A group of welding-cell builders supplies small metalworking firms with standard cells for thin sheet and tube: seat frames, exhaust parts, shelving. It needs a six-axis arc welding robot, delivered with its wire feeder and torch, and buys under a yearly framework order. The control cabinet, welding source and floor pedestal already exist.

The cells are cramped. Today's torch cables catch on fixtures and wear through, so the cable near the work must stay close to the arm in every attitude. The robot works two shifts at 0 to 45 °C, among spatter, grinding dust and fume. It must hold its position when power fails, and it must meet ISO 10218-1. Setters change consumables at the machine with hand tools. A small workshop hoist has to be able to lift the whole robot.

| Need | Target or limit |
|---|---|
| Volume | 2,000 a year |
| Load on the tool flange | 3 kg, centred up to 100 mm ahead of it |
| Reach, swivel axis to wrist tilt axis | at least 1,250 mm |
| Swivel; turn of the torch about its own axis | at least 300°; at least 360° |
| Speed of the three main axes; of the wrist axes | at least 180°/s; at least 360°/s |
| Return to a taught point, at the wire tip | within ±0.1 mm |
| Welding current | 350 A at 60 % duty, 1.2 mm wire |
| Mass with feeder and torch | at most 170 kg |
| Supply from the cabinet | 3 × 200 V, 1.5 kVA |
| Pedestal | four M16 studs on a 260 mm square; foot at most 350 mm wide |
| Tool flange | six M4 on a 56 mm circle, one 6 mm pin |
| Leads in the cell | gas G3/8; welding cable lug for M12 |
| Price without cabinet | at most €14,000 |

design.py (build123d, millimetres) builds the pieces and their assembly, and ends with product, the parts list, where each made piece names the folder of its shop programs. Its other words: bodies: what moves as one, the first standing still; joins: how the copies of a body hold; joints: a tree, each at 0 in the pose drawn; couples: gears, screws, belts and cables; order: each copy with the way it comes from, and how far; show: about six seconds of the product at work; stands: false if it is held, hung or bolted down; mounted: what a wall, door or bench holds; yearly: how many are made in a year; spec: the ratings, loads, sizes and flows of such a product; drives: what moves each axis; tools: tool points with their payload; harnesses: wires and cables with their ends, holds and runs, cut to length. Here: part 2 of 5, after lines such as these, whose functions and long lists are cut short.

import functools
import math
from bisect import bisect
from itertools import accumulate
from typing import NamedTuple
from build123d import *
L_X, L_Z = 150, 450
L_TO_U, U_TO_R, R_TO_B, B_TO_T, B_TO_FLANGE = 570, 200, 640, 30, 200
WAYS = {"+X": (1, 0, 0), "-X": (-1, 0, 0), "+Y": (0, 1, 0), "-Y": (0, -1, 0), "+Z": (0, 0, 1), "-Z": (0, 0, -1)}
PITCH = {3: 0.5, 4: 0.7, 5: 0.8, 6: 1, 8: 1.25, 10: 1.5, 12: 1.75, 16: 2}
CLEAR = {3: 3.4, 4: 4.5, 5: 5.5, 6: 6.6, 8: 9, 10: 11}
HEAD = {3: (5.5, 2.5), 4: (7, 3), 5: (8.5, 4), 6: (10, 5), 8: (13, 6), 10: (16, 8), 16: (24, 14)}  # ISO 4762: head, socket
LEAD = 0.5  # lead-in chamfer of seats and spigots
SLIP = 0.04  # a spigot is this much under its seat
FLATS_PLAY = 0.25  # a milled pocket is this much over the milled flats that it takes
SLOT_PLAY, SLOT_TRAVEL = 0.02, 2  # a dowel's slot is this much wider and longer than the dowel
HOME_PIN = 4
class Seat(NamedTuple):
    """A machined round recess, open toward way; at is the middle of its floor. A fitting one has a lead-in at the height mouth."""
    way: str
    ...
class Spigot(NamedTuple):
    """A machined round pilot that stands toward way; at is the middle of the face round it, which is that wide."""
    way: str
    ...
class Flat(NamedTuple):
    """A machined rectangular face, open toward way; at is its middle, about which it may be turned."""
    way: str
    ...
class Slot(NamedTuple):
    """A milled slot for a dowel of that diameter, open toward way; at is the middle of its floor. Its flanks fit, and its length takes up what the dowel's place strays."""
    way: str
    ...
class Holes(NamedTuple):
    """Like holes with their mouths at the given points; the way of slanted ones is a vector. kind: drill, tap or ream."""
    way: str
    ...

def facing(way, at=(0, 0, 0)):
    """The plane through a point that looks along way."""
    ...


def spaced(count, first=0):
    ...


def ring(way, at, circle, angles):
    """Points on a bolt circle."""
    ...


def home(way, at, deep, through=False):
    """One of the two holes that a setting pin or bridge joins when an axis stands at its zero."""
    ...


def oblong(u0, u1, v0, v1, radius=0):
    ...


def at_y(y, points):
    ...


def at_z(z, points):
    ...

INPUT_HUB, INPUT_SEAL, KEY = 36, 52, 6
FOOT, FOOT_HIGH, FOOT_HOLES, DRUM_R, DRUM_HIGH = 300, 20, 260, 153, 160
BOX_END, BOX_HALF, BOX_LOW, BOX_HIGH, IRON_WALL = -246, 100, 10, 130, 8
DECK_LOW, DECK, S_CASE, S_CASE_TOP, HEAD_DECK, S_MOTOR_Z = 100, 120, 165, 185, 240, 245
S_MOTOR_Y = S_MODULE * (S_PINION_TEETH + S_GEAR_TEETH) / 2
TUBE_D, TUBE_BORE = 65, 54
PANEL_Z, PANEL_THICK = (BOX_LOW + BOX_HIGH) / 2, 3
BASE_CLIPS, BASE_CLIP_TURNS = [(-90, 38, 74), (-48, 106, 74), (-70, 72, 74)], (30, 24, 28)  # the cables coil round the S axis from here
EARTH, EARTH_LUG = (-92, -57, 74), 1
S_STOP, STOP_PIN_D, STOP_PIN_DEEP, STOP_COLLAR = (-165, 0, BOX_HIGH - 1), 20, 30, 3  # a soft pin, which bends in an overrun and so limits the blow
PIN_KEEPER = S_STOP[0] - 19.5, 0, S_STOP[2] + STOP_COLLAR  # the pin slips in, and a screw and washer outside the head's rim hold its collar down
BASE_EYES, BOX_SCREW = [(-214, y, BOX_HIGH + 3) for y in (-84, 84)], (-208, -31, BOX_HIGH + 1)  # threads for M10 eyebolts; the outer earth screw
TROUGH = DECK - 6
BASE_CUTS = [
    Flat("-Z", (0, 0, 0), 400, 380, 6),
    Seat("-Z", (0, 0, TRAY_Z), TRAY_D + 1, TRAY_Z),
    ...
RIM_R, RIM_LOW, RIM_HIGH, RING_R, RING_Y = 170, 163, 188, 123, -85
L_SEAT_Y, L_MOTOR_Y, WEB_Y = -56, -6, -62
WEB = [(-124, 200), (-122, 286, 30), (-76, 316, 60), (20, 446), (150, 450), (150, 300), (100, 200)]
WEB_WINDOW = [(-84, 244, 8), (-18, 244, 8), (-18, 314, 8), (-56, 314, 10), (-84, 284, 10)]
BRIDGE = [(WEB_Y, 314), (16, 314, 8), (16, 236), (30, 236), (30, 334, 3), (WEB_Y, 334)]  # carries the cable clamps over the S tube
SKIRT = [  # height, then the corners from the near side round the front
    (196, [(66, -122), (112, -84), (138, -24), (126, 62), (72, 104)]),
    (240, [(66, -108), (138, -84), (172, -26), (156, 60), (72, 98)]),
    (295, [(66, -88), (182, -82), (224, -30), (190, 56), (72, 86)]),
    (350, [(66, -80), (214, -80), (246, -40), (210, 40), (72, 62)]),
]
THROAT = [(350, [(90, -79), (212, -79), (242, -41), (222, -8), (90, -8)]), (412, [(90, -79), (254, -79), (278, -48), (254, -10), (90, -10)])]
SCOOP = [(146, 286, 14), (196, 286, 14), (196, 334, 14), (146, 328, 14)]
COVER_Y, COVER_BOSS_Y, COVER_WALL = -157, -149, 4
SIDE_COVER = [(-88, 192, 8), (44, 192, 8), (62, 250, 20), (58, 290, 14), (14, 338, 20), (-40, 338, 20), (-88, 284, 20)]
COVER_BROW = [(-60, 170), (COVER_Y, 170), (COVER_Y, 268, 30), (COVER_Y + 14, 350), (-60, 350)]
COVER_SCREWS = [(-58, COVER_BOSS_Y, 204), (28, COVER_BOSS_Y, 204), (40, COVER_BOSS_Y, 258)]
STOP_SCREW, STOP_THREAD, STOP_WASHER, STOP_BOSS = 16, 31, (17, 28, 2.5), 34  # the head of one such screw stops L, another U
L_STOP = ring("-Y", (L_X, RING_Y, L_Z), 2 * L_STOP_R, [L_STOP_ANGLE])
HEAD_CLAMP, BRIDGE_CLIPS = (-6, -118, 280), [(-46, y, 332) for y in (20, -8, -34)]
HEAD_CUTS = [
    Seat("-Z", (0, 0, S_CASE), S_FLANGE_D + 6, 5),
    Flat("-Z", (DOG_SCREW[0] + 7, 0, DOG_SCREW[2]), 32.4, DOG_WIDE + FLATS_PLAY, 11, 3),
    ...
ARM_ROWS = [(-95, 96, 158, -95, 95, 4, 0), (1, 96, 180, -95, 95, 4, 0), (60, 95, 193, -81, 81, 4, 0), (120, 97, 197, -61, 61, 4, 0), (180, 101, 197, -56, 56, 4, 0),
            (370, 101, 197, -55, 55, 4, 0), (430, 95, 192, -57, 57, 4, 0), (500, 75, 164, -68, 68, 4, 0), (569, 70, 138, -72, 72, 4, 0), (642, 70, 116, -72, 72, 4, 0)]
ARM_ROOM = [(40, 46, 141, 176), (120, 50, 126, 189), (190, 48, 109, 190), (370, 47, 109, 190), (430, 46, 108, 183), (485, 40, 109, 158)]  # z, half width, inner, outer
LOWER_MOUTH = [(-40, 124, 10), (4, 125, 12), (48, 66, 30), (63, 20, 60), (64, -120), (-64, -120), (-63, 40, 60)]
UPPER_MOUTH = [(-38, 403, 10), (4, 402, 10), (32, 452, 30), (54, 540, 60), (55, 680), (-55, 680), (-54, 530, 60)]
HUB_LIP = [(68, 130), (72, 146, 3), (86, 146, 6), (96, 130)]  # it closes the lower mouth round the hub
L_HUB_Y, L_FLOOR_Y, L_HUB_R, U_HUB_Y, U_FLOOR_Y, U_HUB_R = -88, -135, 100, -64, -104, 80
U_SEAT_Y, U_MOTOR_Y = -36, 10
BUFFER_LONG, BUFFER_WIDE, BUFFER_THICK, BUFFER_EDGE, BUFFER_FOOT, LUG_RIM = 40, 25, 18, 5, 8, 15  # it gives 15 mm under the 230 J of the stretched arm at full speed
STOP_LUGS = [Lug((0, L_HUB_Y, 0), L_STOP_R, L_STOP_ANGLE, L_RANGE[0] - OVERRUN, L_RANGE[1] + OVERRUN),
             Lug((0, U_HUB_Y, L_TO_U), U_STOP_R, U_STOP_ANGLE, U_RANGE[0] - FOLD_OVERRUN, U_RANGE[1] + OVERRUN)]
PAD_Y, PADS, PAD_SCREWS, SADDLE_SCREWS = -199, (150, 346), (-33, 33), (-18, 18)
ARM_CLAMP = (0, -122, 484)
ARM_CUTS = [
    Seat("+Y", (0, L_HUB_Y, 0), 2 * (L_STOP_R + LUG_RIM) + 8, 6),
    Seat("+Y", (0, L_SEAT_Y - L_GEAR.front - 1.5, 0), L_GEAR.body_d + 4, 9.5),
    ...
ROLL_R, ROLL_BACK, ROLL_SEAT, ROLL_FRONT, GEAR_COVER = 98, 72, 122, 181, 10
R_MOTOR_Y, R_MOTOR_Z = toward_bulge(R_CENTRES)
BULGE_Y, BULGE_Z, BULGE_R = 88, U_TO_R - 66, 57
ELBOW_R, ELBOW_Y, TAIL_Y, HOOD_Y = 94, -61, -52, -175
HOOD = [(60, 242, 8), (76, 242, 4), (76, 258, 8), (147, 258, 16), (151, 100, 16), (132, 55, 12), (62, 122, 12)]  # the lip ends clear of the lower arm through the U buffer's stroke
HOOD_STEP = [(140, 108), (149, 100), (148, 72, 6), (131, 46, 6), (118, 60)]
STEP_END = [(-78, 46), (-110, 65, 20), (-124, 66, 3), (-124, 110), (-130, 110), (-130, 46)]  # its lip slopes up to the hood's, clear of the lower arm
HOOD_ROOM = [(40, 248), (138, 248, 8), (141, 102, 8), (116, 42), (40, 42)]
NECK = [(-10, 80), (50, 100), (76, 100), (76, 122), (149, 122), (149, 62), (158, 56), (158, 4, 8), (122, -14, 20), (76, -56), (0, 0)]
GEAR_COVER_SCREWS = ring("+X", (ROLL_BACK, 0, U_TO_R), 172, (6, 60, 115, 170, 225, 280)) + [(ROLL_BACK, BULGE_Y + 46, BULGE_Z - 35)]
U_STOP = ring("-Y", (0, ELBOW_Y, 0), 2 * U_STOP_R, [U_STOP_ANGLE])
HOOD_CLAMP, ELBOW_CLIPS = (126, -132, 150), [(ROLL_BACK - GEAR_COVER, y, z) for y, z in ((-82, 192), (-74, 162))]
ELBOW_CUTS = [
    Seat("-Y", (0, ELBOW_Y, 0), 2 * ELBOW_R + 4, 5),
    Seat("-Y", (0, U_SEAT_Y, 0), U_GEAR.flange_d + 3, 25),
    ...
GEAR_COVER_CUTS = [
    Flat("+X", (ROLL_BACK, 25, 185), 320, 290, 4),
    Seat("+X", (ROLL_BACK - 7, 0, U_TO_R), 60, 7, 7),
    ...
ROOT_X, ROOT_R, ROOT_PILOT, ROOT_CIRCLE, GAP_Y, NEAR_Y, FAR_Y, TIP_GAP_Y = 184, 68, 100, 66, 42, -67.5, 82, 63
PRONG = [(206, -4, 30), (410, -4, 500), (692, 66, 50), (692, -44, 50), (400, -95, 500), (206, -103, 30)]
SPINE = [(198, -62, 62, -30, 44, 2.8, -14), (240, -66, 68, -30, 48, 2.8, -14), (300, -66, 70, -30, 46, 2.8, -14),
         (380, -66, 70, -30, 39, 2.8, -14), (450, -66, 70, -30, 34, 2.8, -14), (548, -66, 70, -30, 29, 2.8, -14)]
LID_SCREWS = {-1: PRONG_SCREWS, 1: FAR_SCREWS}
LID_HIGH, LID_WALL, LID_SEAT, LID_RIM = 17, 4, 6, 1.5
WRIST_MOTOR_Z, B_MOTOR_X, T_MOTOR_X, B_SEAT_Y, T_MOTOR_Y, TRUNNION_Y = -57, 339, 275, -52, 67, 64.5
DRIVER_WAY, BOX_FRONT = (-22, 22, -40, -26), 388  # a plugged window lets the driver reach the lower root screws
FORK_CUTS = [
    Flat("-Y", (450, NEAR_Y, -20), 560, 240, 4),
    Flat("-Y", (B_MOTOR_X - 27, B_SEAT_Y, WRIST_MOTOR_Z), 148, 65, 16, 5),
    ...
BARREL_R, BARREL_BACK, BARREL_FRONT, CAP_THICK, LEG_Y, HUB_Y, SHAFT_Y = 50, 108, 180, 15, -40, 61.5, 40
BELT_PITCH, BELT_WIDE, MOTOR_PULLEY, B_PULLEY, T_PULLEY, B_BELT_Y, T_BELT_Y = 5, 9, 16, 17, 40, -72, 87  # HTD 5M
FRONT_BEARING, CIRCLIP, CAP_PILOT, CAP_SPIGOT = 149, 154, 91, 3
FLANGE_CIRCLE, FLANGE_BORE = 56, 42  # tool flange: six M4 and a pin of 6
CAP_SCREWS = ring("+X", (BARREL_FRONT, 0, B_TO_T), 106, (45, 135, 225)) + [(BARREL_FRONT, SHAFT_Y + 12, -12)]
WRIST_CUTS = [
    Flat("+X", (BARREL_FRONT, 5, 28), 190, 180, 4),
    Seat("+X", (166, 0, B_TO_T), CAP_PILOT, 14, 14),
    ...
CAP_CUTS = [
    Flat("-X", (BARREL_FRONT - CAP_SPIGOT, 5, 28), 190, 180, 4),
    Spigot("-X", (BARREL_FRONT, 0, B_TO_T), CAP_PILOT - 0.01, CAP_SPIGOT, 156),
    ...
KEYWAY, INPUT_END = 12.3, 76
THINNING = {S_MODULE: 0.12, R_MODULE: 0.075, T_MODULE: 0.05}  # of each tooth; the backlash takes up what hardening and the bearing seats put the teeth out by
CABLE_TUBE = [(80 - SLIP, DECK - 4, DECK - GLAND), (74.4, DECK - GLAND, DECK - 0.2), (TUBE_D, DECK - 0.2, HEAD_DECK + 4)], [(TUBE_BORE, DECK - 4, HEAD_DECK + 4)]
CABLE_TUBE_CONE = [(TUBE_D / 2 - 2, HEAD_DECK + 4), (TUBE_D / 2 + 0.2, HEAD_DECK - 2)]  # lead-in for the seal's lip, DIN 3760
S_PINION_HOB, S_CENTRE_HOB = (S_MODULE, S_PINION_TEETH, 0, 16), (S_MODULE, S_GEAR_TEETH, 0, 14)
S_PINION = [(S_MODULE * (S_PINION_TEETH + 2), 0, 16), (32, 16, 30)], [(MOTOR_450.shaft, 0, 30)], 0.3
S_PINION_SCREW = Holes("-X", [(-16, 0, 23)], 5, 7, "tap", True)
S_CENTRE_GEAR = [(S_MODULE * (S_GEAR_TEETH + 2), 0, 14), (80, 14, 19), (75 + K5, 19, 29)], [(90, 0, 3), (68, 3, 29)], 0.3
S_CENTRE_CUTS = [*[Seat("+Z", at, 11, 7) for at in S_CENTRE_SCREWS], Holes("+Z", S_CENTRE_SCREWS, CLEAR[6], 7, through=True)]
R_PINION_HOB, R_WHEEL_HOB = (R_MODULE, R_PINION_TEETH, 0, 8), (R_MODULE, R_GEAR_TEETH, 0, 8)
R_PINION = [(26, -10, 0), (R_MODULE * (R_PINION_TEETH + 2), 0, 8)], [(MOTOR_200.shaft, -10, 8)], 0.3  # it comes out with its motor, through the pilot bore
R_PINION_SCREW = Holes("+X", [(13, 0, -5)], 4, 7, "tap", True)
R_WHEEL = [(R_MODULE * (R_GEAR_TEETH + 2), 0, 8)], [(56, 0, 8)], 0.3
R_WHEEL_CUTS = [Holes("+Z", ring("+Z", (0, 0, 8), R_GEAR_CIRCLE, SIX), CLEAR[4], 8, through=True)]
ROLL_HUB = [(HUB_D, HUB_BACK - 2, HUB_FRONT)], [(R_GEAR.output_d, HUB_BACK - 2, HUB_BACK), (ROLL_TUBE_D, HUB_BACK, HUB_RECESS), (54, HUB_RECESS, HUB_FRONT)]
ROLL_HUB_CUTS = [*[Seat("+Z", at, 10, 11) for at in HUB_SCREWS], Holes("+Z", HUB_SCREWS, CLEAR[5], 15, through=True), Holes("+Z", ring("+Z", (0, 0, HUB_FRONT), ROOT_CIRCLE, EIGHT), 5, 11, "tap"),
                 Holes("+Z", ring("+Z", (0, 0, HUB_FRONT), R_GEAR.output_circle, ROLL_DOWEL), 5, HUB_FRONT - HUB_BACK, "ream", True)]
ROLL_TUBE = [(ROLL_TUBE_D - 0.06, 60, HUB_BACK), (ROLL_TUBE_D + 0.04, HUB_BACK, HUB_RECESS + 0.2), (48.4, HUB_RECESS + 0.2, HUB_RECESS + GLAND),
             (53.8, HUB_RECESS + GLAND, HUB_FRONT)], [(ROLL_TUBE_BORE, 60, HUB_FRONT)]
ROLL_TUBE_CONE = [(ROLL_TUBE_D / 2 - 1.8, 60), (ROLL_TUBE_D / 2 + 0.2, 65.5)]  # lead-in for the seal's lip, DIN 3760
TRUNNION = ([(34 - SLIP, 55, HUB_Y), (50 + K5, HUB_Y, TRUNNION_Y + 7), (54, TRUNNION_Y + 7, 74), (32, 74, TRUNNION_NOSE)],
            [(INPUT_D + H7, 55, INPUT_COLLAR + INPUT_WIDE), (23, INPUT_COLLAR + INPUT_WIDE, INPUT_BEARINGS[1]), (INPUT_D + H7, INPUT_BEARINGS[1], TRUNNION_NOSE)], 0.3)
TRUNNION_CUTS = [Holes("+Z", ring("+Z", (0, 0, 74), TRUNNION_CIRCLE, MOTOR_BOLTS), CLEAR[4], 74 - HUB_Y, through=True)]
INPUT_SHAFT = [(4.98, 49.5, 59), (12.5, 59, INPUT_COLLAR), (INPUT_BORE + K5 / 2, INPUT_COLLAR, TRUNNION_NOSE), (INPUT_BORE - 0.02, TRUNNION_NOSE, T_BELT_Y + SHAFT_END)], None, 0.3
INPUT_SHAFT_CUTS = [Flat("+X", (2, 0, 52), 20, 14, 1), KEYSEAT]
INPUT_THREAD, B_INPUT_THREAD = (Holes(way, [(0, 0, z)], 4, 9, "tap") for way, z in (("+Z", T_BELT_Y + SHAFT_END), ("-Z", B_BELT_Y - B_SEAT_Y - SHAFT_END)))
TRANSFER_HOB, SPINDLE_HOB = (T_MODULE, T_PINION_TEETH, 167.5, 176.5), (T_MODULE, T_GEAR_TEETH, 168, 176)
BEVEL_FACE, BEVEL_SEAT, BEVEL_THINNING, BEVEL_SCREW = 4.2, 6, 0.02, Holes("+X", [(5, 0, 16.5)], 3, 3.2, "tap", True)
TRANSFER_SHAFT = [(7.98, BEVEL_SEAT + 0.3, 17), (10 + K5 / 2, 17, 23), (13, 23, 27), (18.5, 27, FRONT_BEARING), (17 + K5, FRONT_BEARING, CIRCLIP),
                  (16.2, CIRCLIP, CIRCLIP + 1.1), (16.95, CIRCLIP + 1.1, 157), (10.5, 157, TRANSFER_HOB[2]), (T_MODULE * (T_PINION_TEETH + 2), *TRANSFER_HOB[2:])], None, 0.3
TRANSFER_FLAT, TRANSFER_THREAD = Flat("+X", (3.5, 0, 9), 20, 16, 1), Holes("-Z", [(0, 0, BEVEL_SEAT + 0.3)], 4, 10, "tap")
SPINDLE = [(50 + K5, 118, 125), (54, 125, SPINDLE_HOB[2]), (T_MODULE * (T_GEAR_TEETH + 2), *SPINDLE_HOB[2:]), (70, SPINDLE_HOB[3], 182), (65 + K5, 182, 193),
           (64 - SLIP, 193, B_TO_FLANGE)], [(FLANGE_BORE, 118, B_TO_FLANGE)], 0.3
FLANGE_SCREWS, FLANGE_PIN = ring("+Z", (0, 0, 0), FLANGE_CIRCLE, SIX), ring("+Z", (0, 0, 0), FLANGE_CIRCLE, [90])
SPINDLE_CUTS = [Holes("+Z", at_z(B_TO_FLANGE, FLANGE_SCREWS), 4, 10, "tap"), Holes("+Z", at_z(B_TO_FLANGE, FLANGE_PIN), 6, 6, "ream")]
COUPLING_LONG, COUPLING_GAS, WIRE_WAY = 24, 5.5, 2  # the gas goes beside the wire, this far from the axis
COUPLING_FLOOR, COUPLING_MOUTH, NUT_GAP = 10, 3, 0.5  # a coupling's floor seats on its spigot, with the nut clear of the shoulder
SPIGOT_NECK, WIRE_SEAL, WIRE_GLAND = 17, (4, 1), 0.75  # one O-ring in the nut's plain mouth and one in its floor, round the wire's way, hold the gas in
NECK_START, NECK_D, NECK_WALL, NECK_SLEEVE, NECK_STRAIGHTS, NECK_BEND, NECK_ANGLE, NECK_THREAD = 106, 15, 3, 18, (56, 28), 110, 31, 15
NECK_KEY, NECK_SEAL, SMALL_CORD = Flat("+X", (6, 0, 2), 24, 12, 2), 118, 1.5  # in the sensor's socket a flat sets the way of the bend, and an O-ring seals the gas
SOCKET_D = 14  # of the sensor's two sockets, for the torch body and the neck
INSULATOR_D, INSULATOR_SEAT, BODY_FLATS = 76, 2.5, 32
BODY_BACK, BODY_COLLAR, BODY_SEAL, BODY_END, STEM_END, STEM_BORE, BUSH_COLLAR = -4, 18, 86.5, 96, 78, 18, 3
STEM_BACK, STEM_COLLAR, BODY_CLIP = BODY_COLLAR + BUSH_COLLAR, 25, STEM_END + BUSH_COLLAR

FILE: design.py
CORE_D, CORE_BACK, LINING_D, BAND_GROOVE = 23, 84, 27, (16, 89, 95)
JUMPER = (10, 90.5), (30, 90.5), (40, 100), (40, NECK_SEAL), (10, NECK_SEAL)  # it carries the current round the sensor's sprung part
TORCH_FLANGE = [(86, -3, 5)], [(64, -3, 0), (FLANGE_BORE + 2, 0, INSULATOR_SEAT), (INSULATOR_D, INSULATOR_SEAT, 5)]
TORCH_FLANGE_CUTS = [Holes("+Z", at_z(INSULATOR_SEAT, FLANGE_SCREWS), CLEAR[4], INSULATOR_SEAT, through=True), Holes("+Z", at_z(INSULATOR_SEAT, FLANGE_PIN), 6, INSULATOR_SEAT, "ream", True),
                     home("-Y", (0, -43, 0.2), 3)]
TORCH_INSULATOR = [(INSULATOR_D - SLIP, INSULATOR_SEAT, 33)], [(30.05, INSULATOR_SEAT, 33)], 0.8
SENSOR_LEAD_HOLE = Holes("-Y", [(0, -INSULATOR_D / 2, 9.5)], 4.5, 19, through=True)
STEM_SCREW = Holes("-X", [(-37.5, 7, STEM_COLLAR - 2.5)], 4, 37.5 - BODY_FLATS / 2, "tap", True)  # it takes up the play of the stem's flats
TORCH_SCREWS = at_z(17, FLANGE_SCREWS)
TORCH_INSULATOR_CUTS = [*[Seat("+Z", at, 8, 16) for at in TORCH_SCREWS], Holes("+Z", TORCH_SCREWS, CLEAR[4], 17 - INSULATOR_SEAT, through=True),
                        Flat("-Z", (0, 0, STEM_COLLAR), BODY_FLATS + FLATS_PLAY, 42, STEM_COLLAR - INSULATOR_SEAT, 10), Holes("-Z", at_z(INSULATOR_SEAT, FLANGE_PIN), 6, 7, "ream")]  # keyed to body, stem and flange
TORCH_BODY = [(20, BODY_BACK, 3), (SPIGOT_NECK, 3, 6 + NUT_GAP), (24, 6 + NUT_GAP, 13), (38, 13, BODY_COLLAR),
              (SOCKET_D - SLIP, BODY_COLLAR, BODY_CLIP), (13.4, BODY_CLIP, BODY_CLIP + 1.1), (SOCKET_D - SLIP, BODY_CLIP + 1.1, BODY_END)], None
TORCH_STEM = [(38, STEM_BACK, STEM_COLLAR), (30, STEM_COLLAR, 42), (26, 42, STEM_END)], [(STEM_BORE, STEM_BACK, STEM_END)]
TORCH_BUSH = [(21.5, -BUSH_COLLAR, 0), (STEM_BORE - SLIP, 0, 15)], [(SOCKET_D, -BUSH_COLLAR, 15)], 0.3
SENSOR_KEY, SENSOR_SCREW, DIMPLE = Flat("+X", (11, 0, 70), 30, 20, 4), (-22.5, 0, 73), Seat("-X", (-11.5, 0, 73), 6.1, 2)  # the screw's tip stands in a dimple and presses the two flats together
SENSOR_THREAD = Holes("-X", [SENSOR_SCREW], 6, 11, "tap", True)
TORCH_BODY_CUTS, STEM_FLATS = ([Flat(way, (side * BODY_FLATS / 2, 0, z - 2.5), 34, 8, 4) for way, side in (("+X", 1), ("-X", -1))] for z in (BODY_COLLAR, STEM_COLLAR))
TORCH_STEM_CUTS = [SENSOR_KEY, *STEM_FLATS, DIMPLE]
BODY_BORE, WIRE_INLET, FUNNEL = Holes("+Z", [(0, 0, BODY_END)], 8.5, 82), Holes("-Z", [(0, 0, BODY_BACK)], WIRE_WAY, 17, through=True), 3.5  # the bore's cone centres the liner
GAS_INLETS = Holes("-Z", [(0, y, BODY_BACK) for y in (-4.6, 4.6)], 2.5, 22)
TORCH_NUT = [(46, 33, 40)], [(30, 33, 40)]
TORCH_NUT_CUTS = [Holes("+Z", ring("+Z", (0, 0, 40), 38.5, spaced(2)), 3, 4)]
CLAMP, CLAMP_START, CLAMP_LONG, CLAMP_SLIT = [(-14, 14, 10), (-14, -7, 6), (-9, -11, 6), (-9, -26, 3), (9, -26, 3), (9, -11, 6), (14, -7, 6), (14, 14, 10)], 123, 26, 1.5
COLLET_D, CLAMP_SCREW = 20, (-9, -19.5, 15)  # the clamp shuts the sensor's slit lining and socket on the neck
CLAMP_CUTS = [Holes("+Z", [(0, 0, CLAMP_LONG)], COLLET_D, CLAMP_LONG, "ream", True), Holes("-X", [CLAMP_SCREW], 6, 18, "tap", True), Seat("-X", (0, *CLAMP_SCREW[1:]), CLEAR[6], 10)]
TIP_SEAT, NOZZLE_SEAT = 56, 14
TIP_HOLDER = [(10, -12, -2), (8.4, -2, 0), (13, 0, 3), (10.4, 3, 5), (12, 5, 13), (10.5, 13, TIP_SEAT)], [(5, -12, TIP_SEAT)], 0.4
TIP_FLATS = [Flat(way, (side * 4.5, 0, 22), 20, 8, 1) for way, side in (("+X", 1), ("-X", -1))]
TIP_THREAD = Holes("+Z", [(0, 0, TIP_SEAT)], 6, 11, "tap", True)
GAS_HOLES = [Holes("+X", [(5.5, 0, 32)], 2, 11, through=True), Holes("+Y", [(0, 5.5, 37)], 2, 11, through=True)]
CONTACT_TIP, TIP_CONE = ([(6, -8, -2), (4.6, -2, 0), (8, 0, 28)], None), [(2.5, 28), (4.15, 17)]  # M6, for 1.2 mm wire
TIP_BORES = [Holes("-Z", [(0, 0, -8)], 2.8, 26), Holes("+Z", [(0, 0, 28)], 1.4, 9.5, through=True)]
NOZZLE_BUSH = [(19.5, -8, 2), (16.4, 2, 4), (18, 4, 12)], [(NECK_D + 0.2, -8, 0), (13.2, 0, 3.3), (12, 3.3, 12)], 0.3  # its skirt meets the neck's sleeve, so that nothing live lies bare
NOZZLE_HOLDER = [(21, 2, 16), (16.4, 16, 18), (18, 18, 29)], [(18, 2, 12.3), (17, 12.3, 14), (13.5, 14, 29)], 0.4
NOZZLE_GRIP = 21.6, 14, 30  # knurled
NOZZLE = [(21, 2, NOZZLE_GRIP[1]), NOZZLE_GRIP, (21, NOZZLE_GRIP[2], 66)], [(18, 2, 18), (17, 18, 66)], 0.4


# Features that the pieces share
def outline(way, level, corners, inset=0):
    """A polygon (u, v, corner radius) across way, at that coordinate; u and v are the other two of x, y, z."""
    k = "XYZ".index(way[1])
    plane = facing(way, tuple(level * (i == k) for i in range(3)))
    points = [tuple(plane.to_local_coords(Vector(*c[:2][:k], level, *c[:2][k:])))[:2] for c in corners]
    with BuildSketch(plane) as sketch:
        Polygon(*points, align=None)
        for point, corner in zip(points, corners):
            if len(corner) > 2:
                fillet(sketch.vertices().sort_by_distance(point)[0], corner[2])
        if inset:
            offset(amount=-inset)
    return sketch.sketch


def slab(axis, start, end, corners, edge=0, draft=0, inset=0):
    """A polygon drawn along an axis, with draft and a rounded edge at its end."""
    way = "+-"[end < start] + axis
    with BuildPart() as part:
        extrude(outline(way, start, corners, inset), abs(end - start), taper=draft)
        if edge:
            fillet(part.faces().sort_by(Axis((0, 0, 0), WAYS[way]))[-1].edges(), edge)
    return part.part


def parted(axis, low, level, high, corners, edge=0, draft=1):
    """A polygon drawn both ways from a mould's parting at that level, with draft."""
    with BuildPart() as part:
        add([slab(axis, level, end, corners, edge, draft) for end in (low, high) if end != level])
    return part.part


def turned(profile, way="+Z", at=(0, 0, 0)):
    """A closed profile (radius, length along way, corner radius) revolved about the line through at."""
    with BuildPart() as part:
        revolve(outline("-Y", 0, profile), Axis.Z)
    return part.part.moved(facing(way, at).location)


def boss(way, at, d, long, edge=0, draft=0):
    """A round boss that stands on at."""
    tip = d / 2 - long * math.tan(math.radians(draft))
    return turned([(0, 0), (d / 2, 0), (tip, long, edge) if edge else (tip, long), (0, long)], way, at)


def stepped(steps, bore=False, lead=LEAD):
    """The profile of a shaft or bore from (diameter, from, to) rows, with its proud corners chamfered."""
    sign, points = (-1 if bore else 1), []
    for k, (d, start, end) in enumerate(steps):
        for level, other, inward in ((start, k - 1, 1), (end, k + 1, -1)):
            rise = sign * (d - steps[other][0]) / 2 if 0 <= other < len(steps) else d
            corner = [(d / 2 - sign * lead, level), (d / 2, level + inward * lead)] if d and rise > 1.5 * lead else [(d / 2, level)]
            points += corner[::inward]
    return points


def sleeve(outside, inside=None, lead=LEAD):
    """A turned body along z from rows of (diameter, from, to)."""
    return turned(stepped(outside, lead=lead) + stepped(inside or [(0, outside[0][1], outside[-1][2])], True, lead)[::-1])


def drilled(holes):
    """Diameter and full depth of the drill that makes or prepares these holes."""
    if holes.kind == "tap":
        return round(holes.d - PITCH[holes.d] + 0.01, 1), holes.deep + (1 if holes.through else 2.5 * PITCH[holes.d])
    if holes.kind == "ream":
        return holes.d - (0.25 if holes.d > HOME_PIN else 0.1), holes.deep + 1
    return holes.d, holes.deep + 0.5 * holes.through


def room_of(cut):
    """The solids that a seat, spigot, flat, slot or set of holes takes away."""
    if isinstance(cut, Slot):
        with BuildPart() as part:
            with BuildSketch(facing(cut.way, cut.at)):
                SlotCenterToCenter(SLOT_TRAVEL, cut.d + SLOT_PLAY, cut.turn)
            extrude(amount=cut.high)
        return [part.part]
    if isinstance(cut, Flat):
        with BuildPart() as part:
            with BuildSketch(facing(cut.way, cut.at)):
                RectangleRounded(cut.long, cut.wide, cut.corner, cut.turn) if cut.corner else Rectangle(cut.long, cut.wide)
            extrude(amount=cut.high)
        return [part.part]
    r = cut.d / 2
    if isinstance(cut, Spigot):
        return [turned([(r, 0), (cut.wide / 2, 0), (cut.wide / 2, cut.high), (r, cut.high)], cut.way, cut.at)]
    if isinstance(cut, Seat):
        mouth = [(r, cut.high - LEAD), (r + LEAD, cut.high)] if cut.mouth == cut.high else [(r, cut.high)]
        return [turned([(0, 0), (r, 0), *mouth, (0, cut.high)], cut.way, cut.at)]
    d, deep = drilled(cut)
    if cut.through:
        end = [(r, -deep), (0, -deep)]
    else:
        end = ([(r, -cut.deep), (d / 2, -cut.deep)] if d < cut.d else []) + [(d / 2, -deep), (0, -deep - 0.3 * d)]
    hole = turned([(0, 0), (r, 0), *end])
    return [hole.moved(facing(cut.way, at).location) for at in cut.at]


def machine(*cuts):
    """Cuts seats, flats and holes into the part that is being built."""
    add([room for cut in cuts for room in room_of(cut)], mode=Mode.SUBTRACT)


def blend(form, radius):
    """Adds a form to the casting that is being built, with a fillet where the two meet."""
    add(form)
    fillet(edges(Select.NEW), radius)


def section(x, y0, y1, z0, z1, n, mid, slope, side):
    """The outline across X at x: y0 to y1 wide at height mid, z0 to z1 high. n: 2 an ellipse, 3 full, 6 nearly square; (above, below) if they differ. Both halves lean in from mid by slope, the draft."""
    y, half, edges = (y0 + y1) / 2, (y1 - y0) / 2, []
    for high, power in zip((z1 - mid, z0 - mid), n if isinstance(n, tuple) else (n, n)):
        if abs(high) < 1e-6:
            edges.append(Edge.make_line((x, y1, mid), (x, y0, mid)))
            continue
        lean = min(slope * abs(high), 0.6 * half)
        turns = [k * math.pi / 400 for k in range(401)]
        rise = [abs(math.sin(t)) ** (2 / power) if 0 < k < 400 else 0 for k, t in enumerate(turns)]
        fine = [Vector(x, y + (half - lean * r) * math.copysign(abs(math.cos(t)) ** (2 / power), math.cos(t)), mid + high * r) for t, r in zip(turns, rise)]
        run = [0, *accumulate((b - a).length for a, b in zip(fine, fine[1:]))]
        spots = [(bisect(run, s := run[-1] * k / 12) - 1, s) for k in range(1, 12)]
        points = [fine[0], *(fine[i] + (fine[i + 1] - fine[i]) * ((s - run[i]) / (run[i + 1] - run[i])) for i, s in spots), fine[-1]]
        ways = [Vector(0, -lean, way * high).normalized() * (run[-1] / 12) for way in (1, -1)]
        edges.append(Edge.make_spline(points, ways, parameters=list(range(13)), scale=False))
    return Wire([edges[side < 0], Edge.make_line((x, y0, mid), (x, y1, mid))] if side else edges)


def rounded(s, depth, how):
    """Rows that close the end s over depth: a "dome", a barrel about "y" or "z" (which narrows at its tip, for draft), or "flat" with an edge of that radius."""
    x, y0, y1, z0, z1, n, mid = s
    y, out = (y0 + y1) / 2, []
    for f in (0.12, 0.2, 0.3, 0.4, 0.5, 0.6, 0.7, 0.8, 0.87, 0.93, 0.97, 0.99, 1):
        fy, fz = {"dome": (f, f), "y": (1, f), "z": (f, 1 - (1 - f) ** 4 * 1.3), "flat": (1, 1)}[how]
        edge = abs(depth) * (1 - f) * (how == "flat")
        out.append((x + depth * (1 - math.sqrt(1 - f * f)), y + (y0 - y) * fy + edge, y + (y1 - y) * fy - edge, mid + (z0 - mid) * fz + edge, mid + (z1 - mid) * fz - edge, n, mid))
    return out


def even(rows):
    """Rows at even steps, on curves that pass through the given ones and never overshoot them: a loft through uneven sections bulges."""
    flat = [(*r[:5], *(r[5] if isinstance(r[5], tuple) else (r[5], r[5])), r[6]) for r in rows]
    steps = [math.hypot(b[0] - a[0], max(abs(v - u) for u, v in zip(a[1:5], b[1:5]))) for a, b in zip(flat, flat[1:])]
    rates = [[(v - u) / h for u, v in zip(a, b)] for a, b, h in zip(flat, flat[1:], steps)]
    slopes = [rates[0], *([2 * p * q / (p + q) if p * q > 0 else 0 for p, q in zip(a, b)] for a, b in zip(rates, rates[1:])), rates[-1]]
    out, count = [], min(max(round(sum(steps) / 15), 20), 40)
    for i in range(count):
        s, k = i * sum(steps) / (count - 1), 0
        while k < len(steps) - 1 and s > steps[k]:
            s, k = s - steps[k], k + 1
        t, h = s / steps[k], steps[k]
        r = [(1 + 2 * t) * (1 - t) ** 2 * a + t * (1 - t) ** 2 * h * p + t * t * (3 - 2 * t) * b + t * t * (t - 1) * h * q for a, b, p, q in zip(flat[k], flat[k + 1], slopes[k], slopes[k + 1])]
        out.append((*r[:5], (r[5], r[6]), r[7]))
    return out


def laid(rows, wall, start, end, past):
    rows = [(*r[:5], r[5] if len(r) > 5 else 2.5, r[6] if len(r) > 6 else (r[3] + r[4]) / 2) for r in rows]
    if wall:
        slope = lambda k, i: (rows[min(k + 1, len(rows) - 1)][i] - rows[max(k - 1, 0)][i]) / (rows[min(k + 1, len(rows) - 1)][0] - rows[max(k - 1, 0)][0])
        rows = [(r[0], *(r[i] + wall * math.hypot(1, slope(k, i)) * (1 if i % 2 else -1) for i in range(1, 5)), *r[5:]) for k, r in enumerate(rows)]
    for way, how in ((1, start), (-1, end)):
        first, rest = (rows[0], rows[1:]) if way > 0 else (rows[-1], rows[-2::-1])
        first = (first[0] + way * (wall if how else -past * bool(wall)), *first[1:])
        rows = ((rounded(first, way * max(how[0] - wall, 1), how[1]) if how else [first]) + rest)[::way]
    return even(rows)


def body(rows, wall=0.0, start=None, end=None, side=0, past=1.0, draft=1.5, at=Plane.XY):
    """A smooth solid along X through rows (x, y0, y1, z0, z1, n, mid); n and mid may be left off; mid = z0 (a flat bottom) is for solid bodies with square or dome ends only.
    start, end: (depth, "dome", "y", "z" or "flat") closes that end inside the first or last x, round or with an edge radius, and the next row lies further in than depth; None cuts it square and leaves it open.
    With wall: the room inside, which runs past an open end. side: 1 or -1 gives only what lies above or below mid; a room then reaches 1 past it, so that a half shell is the one less the other. at: where X, Y and Z lie."""
    rows = [(*r[:6], r[6] - side * bool(wall)) for r in laid(rows, wall, start, end, past)]
    near = [(rows[max(k - 1, 0)], rows[min(k + 1, len(rows) - 1)]) for k in range(len(rows))]
    steep = [min(math.hypot(1, max(abs(b[1] - a[1]), abs(b[2] - a[2])) / (b[0] - a[0])), 4) for a, b in near]
    return Solid.make_loft([at * section(*r, math.tan(math.radians(draft)) * s, side) for r, s in zip(rows, steep)])


# Castings
@functools.cache
def base_body():
    """The base as its pattern forms it, parted at the underside of the rear box."""
    foot = oblong(-FOOT / 2, FOOT / 2, -FOOT / 2, FOOT / 2, 14)
    with BuildPart() as part:
        add(turned([(0, -3), (DRUM_R - 0.4, -3), (DRUM_R, BOX_LOW), (DRUM_R - 2.8, DRUM_HIGH, 2), (0, DRUM_HIGH)]))
        add(slab("Z", BOX_LOW, FOOT_HIGH, foot, edge=3, draft=2))
        add(slab("Z", BOX_LOW, -3, foot, draft=2))
        add([parted("Z", -3, BOX_LOW, FOOT_HIGH, oblong(130, 156, -36, 36, 3), draft=2).rotate(Axis.Z, angle) for angle in (0, -90)])  # pads
        add(turned([(0, BOX_LOW), (DRUM_R + 9, BOX_LOW), (DRUM_R + 9, FOOT_HIGH - 0.3), (DRUM_R, FOOT_HIGH + 0.2, 6), (DRUM_R - 1, FOOT_HIGH + 10), (0, FOOT_HIGH + 10)]) & slab("Z", 0, DECK, foot, inset=4))
        add(slab("Z", BOX_LOW, BOX_HIGH, oblong(BOX_END - 5, -90, -BOX_HALF, BOX_HALF), edge=4, draft=1.1))
        add(slab("Z", BOX_LOW, BOX_HIGH - 5, oblong(-168, -70, -112, 112, 10), edge=5, draft=1.1))
        add([boss("+Z", (x, y, BOX_HIGH - 2), d, z + 4 - BOX_HIGH, draft=10) for (x, y, z), d in ((S_STOP, 27), (PIN_KEEPER, 21), (BOX_SCREW, 20), *[(at, 24) for at in BASE_EYES])])
        add(turned([(0, DECK + 5), (96, DECK + 5, 2), (99, TROUGH, 4), (DRUM_R - 13, TROUGH, 6), (DRUM_R - 11, DRUM_HIGH + 1), (0, DRUM_HIGH + 1)]), mode=Mode.SUBTRACT)
        add(slab("Z", TROUGH - 1, TROUGH + 4, oblong(-11, 11, 90, DRUM_R - 6), edge=3, draft=10))  # rib over the grease way
    return part.part


@functools.cache
def base_room():
    """The cable room under the deck and in the rear box"""
    half, inner = BOX_HALF - IRON_WALL - 1, DRUM_R - IRON_WALL
    with BuildPart() as part:
        add(turned([(0, -30), (inner - 13, -30), (inner - 12, -3), (inner - 12, 12, 3), (inner, 20, 5), (inner - 2, DECK_LOW + 2, 6), (92, DECK_LOW + 2, 3), (88, DECK_LOW - 2),
                    (TUBE_BORE / 2 + 1, DECK_LOW - 2, 12), (TUBE_BORE / 2 + 1, DECK + 5), (TUBE_BORE / 2, DECK + 30), (0, DECK + 30)]))
        add(slab("X", -100, BOX_END + 18, oblong(-half, half, BOX_LOW + 12, DECK_LOW - 4, 8)))
        add(slab("X", -160, BOX_END + 16, oblong(-half - 1, half + 1, BOX_LOW + 9, BOX_HIGH - 9, 8)))
        add(slab("X", BOX_END + 20, BOX_END - 6, oblong(-80, 80, PANEL_Z - 43, PANEL_Z + 43, 8)))
        add([turned([(0, -2), (9, -2), (11, 32), (0, 32)], "+Z", at) for at in (*BASE_CLIPS, EARTH)], mode=Mode.SUBTRACT)
        add(slab("Z", DECK_LOW + 3, DECK_LOW - 1.5, oblong(-11, 11, 80, DRUM_R - 4), edge=3, draft=10), mode=Mode.SUBTRACT)  # rib under the grease way
        add([boss("-Z", (x, y, BOX_HIGH), d, long, 4, draft=3) for (x, y, _), d, long in ((S_STOP, 46, 42), (PIN_KEEPER, 20, 20), *[(at, 36, 26) for at in BASE_EYES])], mode=Mode.SUBTRACT)
    return part.part


def base_casting():
    return base_body() - base_room()


def make_base():
    with BuildPart() as part:
        add(base_casting())
        machine(*BASE_CUTS)
    return part.part


def faceted(rows, radius, inset=0):
    """A ruled loft through level polygons."""
    with BuildPart() as part:
        loft([outline("+Z", z, [(*c, radius) for c in corners], inset) for z, corners in rows], ruled=True)
    return part.part


@functools.cache
def head_casting():
    shoulder = (L_X, 0, L_Z)
    bowl = [(z + 1, [(40, WEB_Y + 1), (c[1][0] - 10, WEB_Y + 1), (c[2][0] - 15, c[2][1]), (c[3][0] - 11, c[3][1] - 11), (40, c[4][1] - 2)]) for z, c in SKIRT[1:]]
    with BuildPart() as part:
        add(faceted(SKIRT, 10))
        add(slab("Y", -10, 84, oblong(148, 194, 248, 280, 6), edge=2, draft=1.5))  # clamping lug
        add(faceted(bowl, 8), mode=Mode.SUBTRACT)
        add(turned([(0, RIM_LOW), (RIM_R, RIM_LOW, 2), (RIM_R - 1, RIM_HIGH - 1, 5), (146, RIM_HIGH + 1, 5), (139, HEAD_DECK, 10), (0, HEAD_DECK)]))
        add(slab("Y", WEB_Y + 2, RING_Y + 2, WEB, edge=4))
        add(faceted([(THROAT[0][0] - 4, THROAT[0][1]), THROAT[1]], 9))
        add(turned([(0, -L_MOTOR_Y - 2), (92, -L_MOTOR_Y - 2), (RING_R + 0.5, 49, 16), (RING_R, -RING_Y + 2), (0, -RING_Y + 2)], "-Y", shoulder))
        add([boss(way, at_y(WEB_Y, L_STOP)[0], STOP_BOSS, 25, edge, draft=2) for way, edge in (("-Y", 0), ("+Y", 8))])  # round the stop screw's thread
        blend(slab("Z", L_Z + 105, L_Z + 144, oblong(129, 176, -82, -66, 4), edge=2, draft=2), 6)  # crest
        blend(slab("Y", -70, -135, [(70, 254, 6), (134, 258, 6), (134, 292, 6), (76, 292, 6)], edge=2.5, draft=1), 6)  # clamping lug
        add(slab("X", 60, 90, [(-80, 180), (-138, 180), (-118, 262), (-80, 262)]) & slab("Y", -80, -140, oblong(63, 87, 170, 270), draft=2))
        add(slab("Z", RIM_HIGH - 6, S_MOTOR_Z + 2, [(-70, 33, 24), (70, 33, 24), (67, 165, 24), (-67, 165, 24)], draft=1))  # S motor pad
        add(slab("Y", WEB_Y + 4, RING_Y - 2, WEB_WINDOW), mode=Mode.SUBTRACT)
        add(slab("X", -54, -38, BRIDGE))
        add(slab("Y", -80, -128, oblong(-16, 22, HEAD_DECK - 8, HEAD_CLAMP[2] + 3, 3), edge=2, draft=1))
        add(slab("Y", -100, -77, SCOOP, edge=3, draft=20), mode=Mode.SUBTRACT)
        for x, y, z in COVER_SCREWS:
            blend(boss("-Y", (x, -76, z), 18, -y - 74), 3)
        add(slab("X", 118, 215, oblong(-34, 10, 194, 250, 14)), mode=Mode.SUBTRACT)  # drain window
        add(turned([(0, 160), (88, 160), (88, 183), (82, 184), (82, 212), (44, 212), (44, 222), (31, 224), (31, 255), (0, 255)]), mode=Mode.SUBTRACT)
        add(turned([(0, 0), (19, 0), (19, 34), (75, 34), (75, 59), (93, 59), (93, 90), (0, 90)], "-Y", shoulder), mode=Mode.SUBTRACT)
        relief = outline("-Y", 0, [(118, 160), (135, 160), (130, 229, 4), (100, 229, 4), (100, 200, 4), (118, 194, 4)])
        add(boss("+Z", (0, S_MOTOR_Y, 194), 44, 60), mode=Mode.SUBTRACT)
        for first, sweep in ((112, 73), (191, 75), (272, 75), (353, 75)):  # lightening pockets
            revolve(relief.rotate(Axis.Z, first), Axis.Z, sweep, mode=Mode.SUBTRACT)
    return part.part


def make_turning_head():
    with BuildPart() as part:
        add(head_casting())
        machine(*HEAD_CUTS)
    return part.part


SIDE_COVER_CUTS = [*[Seat("+Y", at, 20, 4) for at in COVER_SCREWS], *[Seat("-Y", at, 14, 4) for at in at_y(COVER_Y + 2, COVER_SCREWS)],
                   Holes("-Y", at_y(COVER_Y + 2, COVER_SCREWS), CLEAR[6], 6, through=True)]


@functools.cache
def side_cover_body():
    with BuildPart() as part:
        add(slab("Y", RING_Y, COVER_Y - 1, SIDE_COVER, edge=5, draft=1))
        add(slab("X", -100, 80, COVER_BROW), mode=Mode.INTERSECT)
        add(boss("-Y", (-40, COVER_Y + 5, 281), 17, 5, 1, draft=5))
    return part.part


@functools.cache
def side_cover_room():
    with BuildPart() as part:
        add(slab("Y", RING_Y + 1, COVER_Y, SIDE_COVER, draft=1, inset=COVER_WALL) & slab("X", -100, 80, COVER_BROW, inset=COVER_WALL))
        add(boss("+Z", (0, 0, 180), 299, 64))
        add(slab("Y", RING_Y + 1, COVER_Y + COVER_WALL, oblong(-74, 40, 180, 216, 3)))
        add(slab("Y", RING_Y + 1, COVER_Y - 2, [(8, 276, 6), (90, 276), (90, 350), (8, 350)]) & slab("X", 0, 100, COVER_BROW, inset=COVER_WALL))  # hose mouth
        add([boss("+Y", (x, COVER_Y + 3, z), 16, 6.5, draft=3) for x, _, z in COVER_SCREWS], mode=Mode.SUBTRACT)
    return part.part


def side_cover_casting():
    return side_cover_body() - side_cover_room()


def make_side_cover():
    with BuildPart() as part:
        add(side_cover_casting())
        machine(*SIDE_COVER_CUTS)
    return part.part


def stop_lug(radius, angle, low, high):
    """Fills the part of a stop screw's circle that it never enters; z runs from the hub's face into the arm."""
    spare = math.degrees(math.asin(HEAD[STOP_SCREW][0] / radius))
    profile = outline("-Y", 0, [(radius - 30, -5), (radius + LUG_RIM, -5), (radius + LUG_RIM, BUFFER_THICK + 4, 3), (radius - 30, 34)])
    with BuildPart() as part:
        revolve(profile.rotate(Axis.Z, angle + high + spare), Axis.Z, 360 - high + low - 2 * spare)
    return part.part

@functools.cache
def arm_body():
    """The arm as its pattern forms it, parted along its middle."""
    elbow = (0, 0, L_TO_U)
    with BuildPart() as part:
        add(body(ARM_ROWS, start=(95, "y"), end=(72, "y"), at=Plane((0, 0, 0), (0, 0, 1), (1, 0, 0))))
        add(turned([(0, -L_HUB_Y - 5), (L_HUB_R, -L_HUB_Y - 5), (L_HUB_R, 98, 2), (92, 100, 3), (88, 130), (0, 130)], "-Y"))
        add(slab("X", 30, 100, oblong(-130, -96, -75, -44, 3), draft=2) & boss("-Y", (0, -90, 0), 2 * L_HUB_R - 2, 50))  # pad on the hub's rim
        add(turned([(0, -U_HUB_Y - 5), (U_HUB_R, -U_HUB_Y - 5), (U_HUB_R - 1, 80, 20), (75, 109, 8), (0, 114)], "-Y", elbow))
        for (_, y, z), *stop in STOP_LUGS:
            add(stop_lug(*stop).moved(facing("-Y", (0, y, z)).location))
            add(slab("Z", z - 135, z + 135, [(-135, y + 1.5), (0, y + 4), (135, y + 1.5), (135, y + 9), (-135, y + 9)]), mode=Mode.SUBTRACT)  # draft on the hub's stock
        for z in PADS:
            blend(slab("Y", -160, PAD_Y - 2, oblong(-42, 42, z - 14, z + 14, 4), draft=1), 6)
    return part.part


@functools.cache
def arm_room():
    with BuildPart() as part:
        loft([outline("+Z", z, oblong(-half, half, -outer, -inner, min(24, (outer - inner) / 2 - 2))) for z, half, inner, outer in ARM_ROOM], ruled=True)
        for mouth, floor, low, high in ((LOWER_MOUTH, L_FLOOR_Y - 2, -116, 140), (UPPER_MOUTH, U_FLOOR_Y - 2.5, 390, 672)):  # the core's prints leave by the mouths
            add(slab("Y", -240, floor + 1, mouth) & parted("X", -70, 0, 70, oblong(-220, floor, low, high)))
        add(turned(HUB_LIP, "-Y") & slab("Z", 0, -100, oblong(-100, 100, -160, -120)), mode=Mode.SUBTRACT)
        add(slab("Y", -100, ARM_CLAMP[1] - 2, oblong(-18, 18, 453, 501, 12), draft=18), mode=Mode.SUBTRACT)
    return part.part


@functools.cache
def arm_casting():
    return arm_body() - arm_room()


def make_lower_arm():
    with BuildPart() as part:
        add(arm_casting())
        machine(*ARM_CUTS)
    return part.part


@functools.cache
def elbow_casting():
    roll, bulge, back = (0, 0, U_TO_R), (0, BULGE_Y, BULGE_Z), ROLL_BACK - 2
    with BuildPart() as part:
        add(slab("Y", -50, -128, HOOD_STEP, draft=1))
        add(slab("X", 100, 160, STEP_END), mode=Mode.SUBTRACT)
        fillet(part.edges(Select.NEW), 1.5)
        add(slab("Y", -50, HOOD_Y, HOOD, edge=7, draft=1.5))
        add(slab("Y", -58, HOOD_Y + 7, HOOD_ROOM, edge=4), mode=Mode.SUBTRACT)
        add(slab("Y", HOOD_Y + 4, HOOD_CLAMP[1] + 11, oblong(HOOD_CLAMP[0] - 3, 144, HOOD_CLAMP[2] - 12, HOOD_CLAMP[2] + 12, 4), edge=2, draft=1))
        add(turned([(0, back), (ROLL_R, back), (ROLL_R - 2, 142, 14), (78, 160, 4), (77, 166, 2), (71, 167), (70, ROLL_FRONT + 2, 1.5), (0, ROLL_FRONT + 2)], "+X", roll))
        blend(turned([(0, back), (BULGE_R, back), (BULGE_R - 2, 176, 14), (0, 176)], "+X", bulge), 2.5)
        blend(parted("Y", -62, 0, 62, oblong(118, 143, U_TO_R + 60, U_TO_R + 101, 5), edge=3), 6)  # accessory pad
        blend(boss("+X", (back, *GEAR_COVER_SCREWS[-1][1:]), 14, 24, 5), 6)
        add(slab("Y", 6, -59, NECK, edge=3, draft=1))
        add(slab("Y", 0, 80, [(78, 118), (150, 118), (150, 61), (157, 55), (157, 5, 8), (122, -12, 20), (78, -12, 6)], edge=3, draft=1))
        add(turned([(0, -U_MOTOR_Y - 2), (ELBOW_R - 6, -U_MOTOR_Y - 2), (ELBOW_R + 0.6, -3, 10), (ELBOW_R - 0.6, -ELBOW_Y + 2), (0, -ELBOW_Y + 2)], "-Y"))
        add(slab("Y", 0, -58, [(68, -52), (79, -62, 2), (96, -46, 2), (86, -36)], edge=1.5, draft=1))  # pad on the ring
        add([boss("+X", (146, -30, U_TO_R + 73), 9, 15, 2, draft=2), slab("Y", -66, -84, oblong(148, 164, U_TO_R - 14, U_TO_R - 2, 2), edge=1, draft=2)])  # boss and pad on the nose
        add(boss("-Y", at_y(-55, U_STOP)[0], STOP_BOSS - 2, 8, draft=5))
        blend(slab("Y", -30, TAIL_Y - 2, [(-70, -20), (-152, 26, 14), (-152, 62, 6), (-50, 62)], edge=1.5), 2.5)
        add(slab("Y", -48, 70, [(98, 4, 6), (122, 0, 6), (142, 14, 6), (134, 72, 6), (86, 72, 6)]), mode=Mode.SUBTRACT)
        add(slab("X", 70, 110, oblong(20, 66, 8, 66, 8)), mode=Mode.SUBTRACT)
        add(turned([(0, 60), (70, 60), (70, ROLL_SEAT - 3), (56, ROLL_SEAT - 3), (56, 190), (0, 190)], "+X", roll), mode=Mode.SUBTRACT)
        add(turned([(0, 60), (46, 60), (46, 89), (37, 90), (35, 164, 10), (0, 164)], "+X", bulge), mode=Mode.SUBTRACT)
        add(turned([(0, -20), (19, -20), (19, 18), (63, 18), (63, 39), (78, 39), (78, 70), (0, 70)], "-Y"), mode=Mode.SUBTRACT)
    return part.part


def make_elbow_housing():
    with BuildPart() as part:
        add(elbow_casting())
        machine(*ELBOW_CUTS)
    return part.part


@functools.cache
def gear_cover_casting():
    with BuildPart() as part:
        with BuildSketch(facing("+X", (ROLL_BACK - GEAR_COVER - 1.5, 0, 0))) as plan:
            for (y, z), radius in (((0, U_TO_R), ROLL_R - 2), ((BULGE_Y, BULGE_Z), BULGE_R), (GEAR_COVER_SCREWS[-1][1:], 8)):
                with Locations((y, z)):
                    Circle(radius)
            with Locations((0, U_TO_R), (R_MOTOR_Y, R_MOTOR_Z)):
                Circle(22, mode=Mode.SUBTRACT)
        extrude(amount=GEAR_COVER + 3)
        draft(part.faces().filter_by(GeomType.CYLINDER), facing("+X", (ROLL_BACK - GEAR_COVER, 0, 0)), 2)
    return part.part


def make_gear_cover():
    with BuildPart() as part:
        add(gear_cover_casting())
        machine(*GEAR_COVER_CUTS)
    return part.part


@functools.cache
def fork_casting():
    """It is parted at y = 0, and a core forms the channel between its prongs."""
    with BuildPart() as part:
        add(body(SPINE))
        add(slab("Y", -GAP_Y - 0.5, GAP_Y + 0.5, oblong(150, 600, -60, 80)), mode=Mode.SUBTRACT)
        add(slab("Y", NEAR_Y - 2, -GAP_Y, PRONG, edge=3, draft=-1))
        add(slab("Y", FAR_Y + 2, GAP_Y, PRONG, edge=3, draft=-1))
        add(boss("+Y", (R_TO_B, GAP_Y + 10, 0), 121, FAR_Y - GAP_Y - 11, 4, draft=1.5))
        add(slab("Z", -120, 90, [(488, 30), (488, GAP_Y - 1), (520, TIP_GAP_Y, 20), (710, TIP_GAP_Y), (710, 30)]), mode=Mode.SUBTRACT)
        add(turned([(34, -1), (43, -1), (42, 1), (35, 1)], "-Y", (R_TO_B, TIP_GAP_Y, 0)))
        add(parted("Y", -50, 0, 50, PRONG) & slab("Y", -48, 48, oblong(190, BOX_FRONT, -120, -21, 2)))  # motor box
        blend(slab("Y", -GAP_Y - 1, -58, [(606, -48), (656, -86, 9), (664, -36)], edge=3, draft=2), 6)  # ear for the home pin
        add(turned([(0, ROOT_X - 2), (ROOT_R, ROOT_X - 2), (ROOT_R - 1, 200), (ROOT_R - 5, 228, 3), (0, 228)], "+X"))
        add(turned([(0, ROOT_X - 5), (19, ROOT_X - 5), (19, ROOT_X + 14), (40, ROOT_X + 14), (41, 240), (0, 240)], "+X"), mode=Mode.SUBTRACT)
        add(slab("Y", -46, 61, [(212, -25.5, 3), (382, -25.5, 3), (382, -89, 4), (212, -96, 24)]), mode=Mode.SUBTRACT)
        for side, face_y, floors in ((-1, NEAR_Y - 3, ((B_SEAT_Y - 1.5, 200, 700), (-47, 394, 590))), (1, FAR_Y + 3, ((TRUNNION_Y + 7, 200, 700), (T_MOTOR_Y + 1.5, 200, 600), (47, 394, 484)))):
            bosses = [boss("-+"[side < 0] + "Y", (x, face_y, z), 10, 45, draft=-1) for x, z in LID_SCREWS[side]]
            room = slab("Y", face_y, side * 46, PRONG, draft=1, inset=5) - bosses
            add([room & slab("Y", face_y, floor, oblong(x0, x1, -120, 80), draft=2) for floor, x0, x1 in floors], mode=Mode.SUBTRACT)  # belt rooms
        for x, y, hatch in ((B_MOTOR_X, -60, 246), (T_MOTOR_X, 75, 218)):  # each motor passes its window with its plugs on, and the hatch beside it lets fingers in
            add(slab("Y", 0, y, oblong(x - 32.5, x + 32.5, WRIST_MOTOR_Z - 31, WRIST_MOTOR_Z + 31, 4)), mode=Mode.SUBTRACT)
            add(slab("Y", 0, y, oblong(hatch, x, WRIST_MOTOR_Z - 19, WRIST_MOTOR_Z + 19, 4)), mode=Mode.SUBTRACT)
        add(slab("X", BOX_FRONT - 13, BOX_FRONT + 7, oblong(*DRIVER_WAY, 5)), mode=Mode.SUBTRACT)
        add(boss("-Y", (R_TO_B, 0, 0), 58, 60), mode=Mode.SUBTRACT)
        add(boss("+Y", (R_TO_B, 0, 0), 58, 80), mode=Mode.SUBTRACT)
    return part.part


def make_fork():
    with BuildPart() as part:
        add(fork_casting())
        machine(*FORK_CUTS)
    return part.part


def lid_cuts(side):
    """Machining of a belt cover that stands on y = 0 and rises toward side."""
    out, back = ("+Y", "-Y")[::side]
    seats = [(x, side * LID_SEAT, z) for x, z in LID_SCREWS[side]]
    return [Flat(back, (450, 0, -20), 560, 240, 4), Holes(back, at_y(0, seats), CLEAR[4], LID_SEAT + 1, through=True)]


@functools.cache
def lid_body(side):
    rim = outline("+Y", 0, PRONG).wire()
    with BuildPart() as part:
        add(slab("Y", -side * 1.5, side * (LID_SEAT - 1), PRONG, edge=0.8, draft=4))
        add(slab("Y", -side * 1.5, side * LID_HIGH, PRONG, edge=5, draft=4, inset=LID_RIM))
        for x, z in LID_SCREWS[side]:  # a scallop for each screw head
            outward = rim.closest_points(Vertex(x, 0, z))[0] - Vector(x, 0, z)
            with BuildSketch(Plane((x, side * LID_SEAT, z), outward, (0, side, 0))):
                with Locations((6, 0)):
                    SlotCenterToCenter(12, 10)
            extrude(amount=LID_HIGH, taper=-4, mode=Mode.SUBTRACT)
    return part.part


@functools.cache
def lid_room(side):
    way = "+Y" if side > 0 else "-Y"
    with BuildPart() as part:
        add(slab("Y", -side * 1.5, side * (LID_HIGH - LID_WALL), PRONG, edge=2, draft=4, inset=LID_WALL + LID_RIM))
        for x, z in LID_SCREWS[side]:
            add(turned([(0, -2), (7.5, -2), (9, LID_HIGH), (0, LID_HIGH)], way, (x, 0, z)), mode=Mode.SUBTRACT)
    return part.part


def belt_cover(side):
    with BuildPart() as part:
        add(lid_body(side))
        add(lid_room(side), mode=Mode.SUBTRACT)
        machine(*lid_cuts(side))
    return part.part


def make_b_belt_cover():
    return belt_cover(-1)


def make_t_belt_cover():
    return belt_cover(1)


@functools.cache
def wrist_casting():
    spindle, front = (0, 0, B_TO_T), BARREL_FRONT + 2
    with BuildPart() as part:
        add(turned([(0, BARREL_BACK), (BARREL_R - 4, BARREL_BACK, 6), (BARREL_R, front), (0, front)], "+X", spindle))
        add(slab("Y", -25, LEG_Y + 1, [(-38, -38, 36), (70, -34, 100), (150, -4), (150, 52), (100, 50, 60), (-38, 38, 36)], edge=3, draft=1.5))
        blend(boss("-Y", (0, -30, 0), 68, 12, draft=3), 4)
        add(slab("Y", SHAFT_Y + 1, 26, [(0, -12), (125, -10), (125, 51), (96, 44, 40), (0, 24)], edge=3, draft=1.5))
        add(turned([(0, 16), (25, 16, 3), (27.5, SHAFT_Y - 0.5), (27, HUB_Y + 2), (0, HUB_Y + 2)], "+Y"))
        add(turned([(0, -33), (19, -32, 2), (19, 30, 6), (14, 40, 6), (14, 134, 6), (19, 146, 6), (19, front), (0, front)], "+X", (0, SHAFT_Y, 0)))
        for x, y, z in CAP_SCREWS:
            blend(boss("-X", (front, y, z), 13, 20, 4), 6)
        blend(slab("Z", 66, B_TO_T + BARREL_R + 0.5, oblong(112, 128, -9, 9, 3), edge=1.5), 6)  # pad
        add(slab("Z", 62, B_TO_T + BARREL_R - 4, oblong(115, 123, -28, -22, 2), edge=1.5, draft=2))  # pip beside it
        add(turned([(0, 100), (23, 100), (27, BARREL_BACK + 1), (30, 170), (42, 171), (42, 190), (0, 190)], "+X", spindle), mode=Mode.SUBTRACT)
        add(boss("+Y", (0, 10, 0), 28, 60), mode=Mode.SUBTRACT)
    return part.part


def make_wrist_housing():
    with BuildPart() as part:
        add(wrist_casting())
        machine(*WRIST_CUTS)
    return part.part


@functools.cache
def cap_casting():
    with BuildPart() as part:
        with BuildSketch(facing("+X", (BARREL_FRONT - CAP_SPIGOT - 1.5, 0, 0))):
            for place, radius in (((0, B_TO_T), BARREL_R), ((SHAFT_Y, 0), 19), *[(at[1:], 7) for at in CAP_SCREWS]):
                with Locations(place):
                    Circle(radius)
            with Locations((0, B_TO_T)):
                Circle(37, mode=Mode.SUBTRACT)
        extrude(amount=CAP_THICK + CAP_SPIGOT + 1.5)
        draft(part.faces().filter_by(GeomType.CYLINDER), facing("+X", (BARREL_FRONT, 0, 0)), 2)
    return part.part


def make_wrist_cap():
    with BuildPart() as part:
        add(cap_casting())
        machine(*CAP_CUTS)
    return part.part


# Gears, turned pieces and plates
def flank(module, teeth, backlash, radius):
    """Half the angle of an involute tooth at a radius, in degrees (pressure angle 20)."""
    pitch, press = module * teeth / 2, math.radians(20)
    here = math.acos(min(pitch * math.cos(press) / radius, 1))
    return math.degrees((math.pi * module / 2 - backlash) / (2 * pitch) + math.tan(press) - press - math.tan(here) + here)


def gap_flanks(module, teeth, top, thinning):
    """Root, foot, middle and tip of the two flanks of the gap on +x."""
    root = module * (teeth / 2 - 1.25)
    foot = max(root + 0.3 * module, module * teeth / 2 * math.cos(math.radians(20)))
    return [[Vector(r, 0).rotate(Axis.Z, side * (180 / teeth - flank(module, teeth, thinning, r))) for r in (root, foot, (foot + top) / 2, top)] for side in (-1, 1)]


def gap_edges(first, second):
    return [Edge.make_three_point_arc(*first[:0:-1]), Edge.make_line(first[1], first[0]), Edge.make_line(first[0], second[0]), Edge.make_line(*second[:2]), Edge.make_three_point_arc(*second[1:])]


def tooth_gap(module, teeth):
    first, second = gap_flanks(module, teeth, module * (teeth / 2 + 1.25), BEVEL_THINNING)
    return Wire([*gap_edges(first, second), Edge.make_line(second[-1], first[-1])])


def gear_outline(module, teeth):
    """Spur teeth about z, one of them on +x."""
    top, edges = module * (teeth / 2 + 1), []
    first, second = gap_flanks(module, teeth, top, THINNING[module])
    tip = Edge.make_three_point_arc(second[-1], Vector(top, 0).rotate(Axis.Z, 180 / teeth), first[-1].rotate(Axis.Z, 360 / teeth))
    for angle in spaced(teeth, 180 / teeth):
        edges += [edge.rotate(Axis.Z, angle) for edge in (*gap_edges(first, second), tip)]
    return Wire(edges)


def lathe_piece(blank, cuts=(), teeth=None, cone=None):
    """A turned piece with its teeth, flats and holes. cone: radius and length at the tip and at the foot of a tapered end."""
    outside, *rest = blank
    if teeth:
        module, count, start, end = teeth
        outside = [(module * (count - 3) if (a, b) == (start, end) else d, a, b) for d, a, b in outside]
    with BuildPart() as part:
        add(sleeve(outside, *rest))
        if cuts:
            machine(*cuts)
        if cone:
            add(turned([*cone, (cone[1][0], cone[0][1])]), mode=Mode.SUBTRACT)
        if teeth:
            extrude(Face(gear_outline(module, count), [Wire.make_circle(module * (count - 5) / 2)]).moved(Pos(0, 0, start)), end - start, dir=(0, 0, 1))
    return part.part


def make_cable_tube():
    return lathe_piece(CABLE_TUBE, cone=CABLE_TUBE_CONE)


def make_s_pinion():
    with BuildPart() as part:
        add(lathe_piece(S_PINION, [S_PINION_SCREW], S_PINION_HOB))
        Box(KEYWAY, KEY, S_PINION[0][-1][2], align=(Align.MIN, Align.CENTER, Align.MIN), mode=Mode.SUBTRACT)  # DIN 6885
    return part.part


def make_s_centre_gear():
    return lathe_piece(S_CENTRE_GEAR, S_CENTRE_CUTS, S_CENTRE_HOB)


def make_r_pinion():
    return lathe_piece(R_PINION, [R_PINION_SCREW], R_PINION_HOB)


def make_r_gear():
    return lathe_piece(R_WHEEL, R_WHEEL_CUTS, R_WHEEL_HOB)


def make_roll_hub():
    return lathe_piece(ROLL_HUB, ROLL_HUB_CUTS)


def make_roll_tube():
    return lathe_piece(ROLL_TUBE, cone=ROLL_TUBE_CONE)


def make_trunnion():
    return lathe_piece(TRUNNION, TRUNNION_CUTS)


def make_t_input_shaft():
    return lathe_piece(INPUT_SHAFT, [*INPUT_SHAFT_CUTS, INPUT_THREAD])


def make_transfer_shaft():
    return lathe_piece(TRANSFER_SHAFT, [TRANSFER_FLAT, TRANSFER_THREAD], TRANSFER_HOB)


def make_spindle():
    return lathe_piece(SPINDLE, SPINDLE_CUTS, SPINDLE_HOB)


def pulley_d(teeth):
    return round(teeth * BELT_PITCH / math.pi - 1.14, 2)
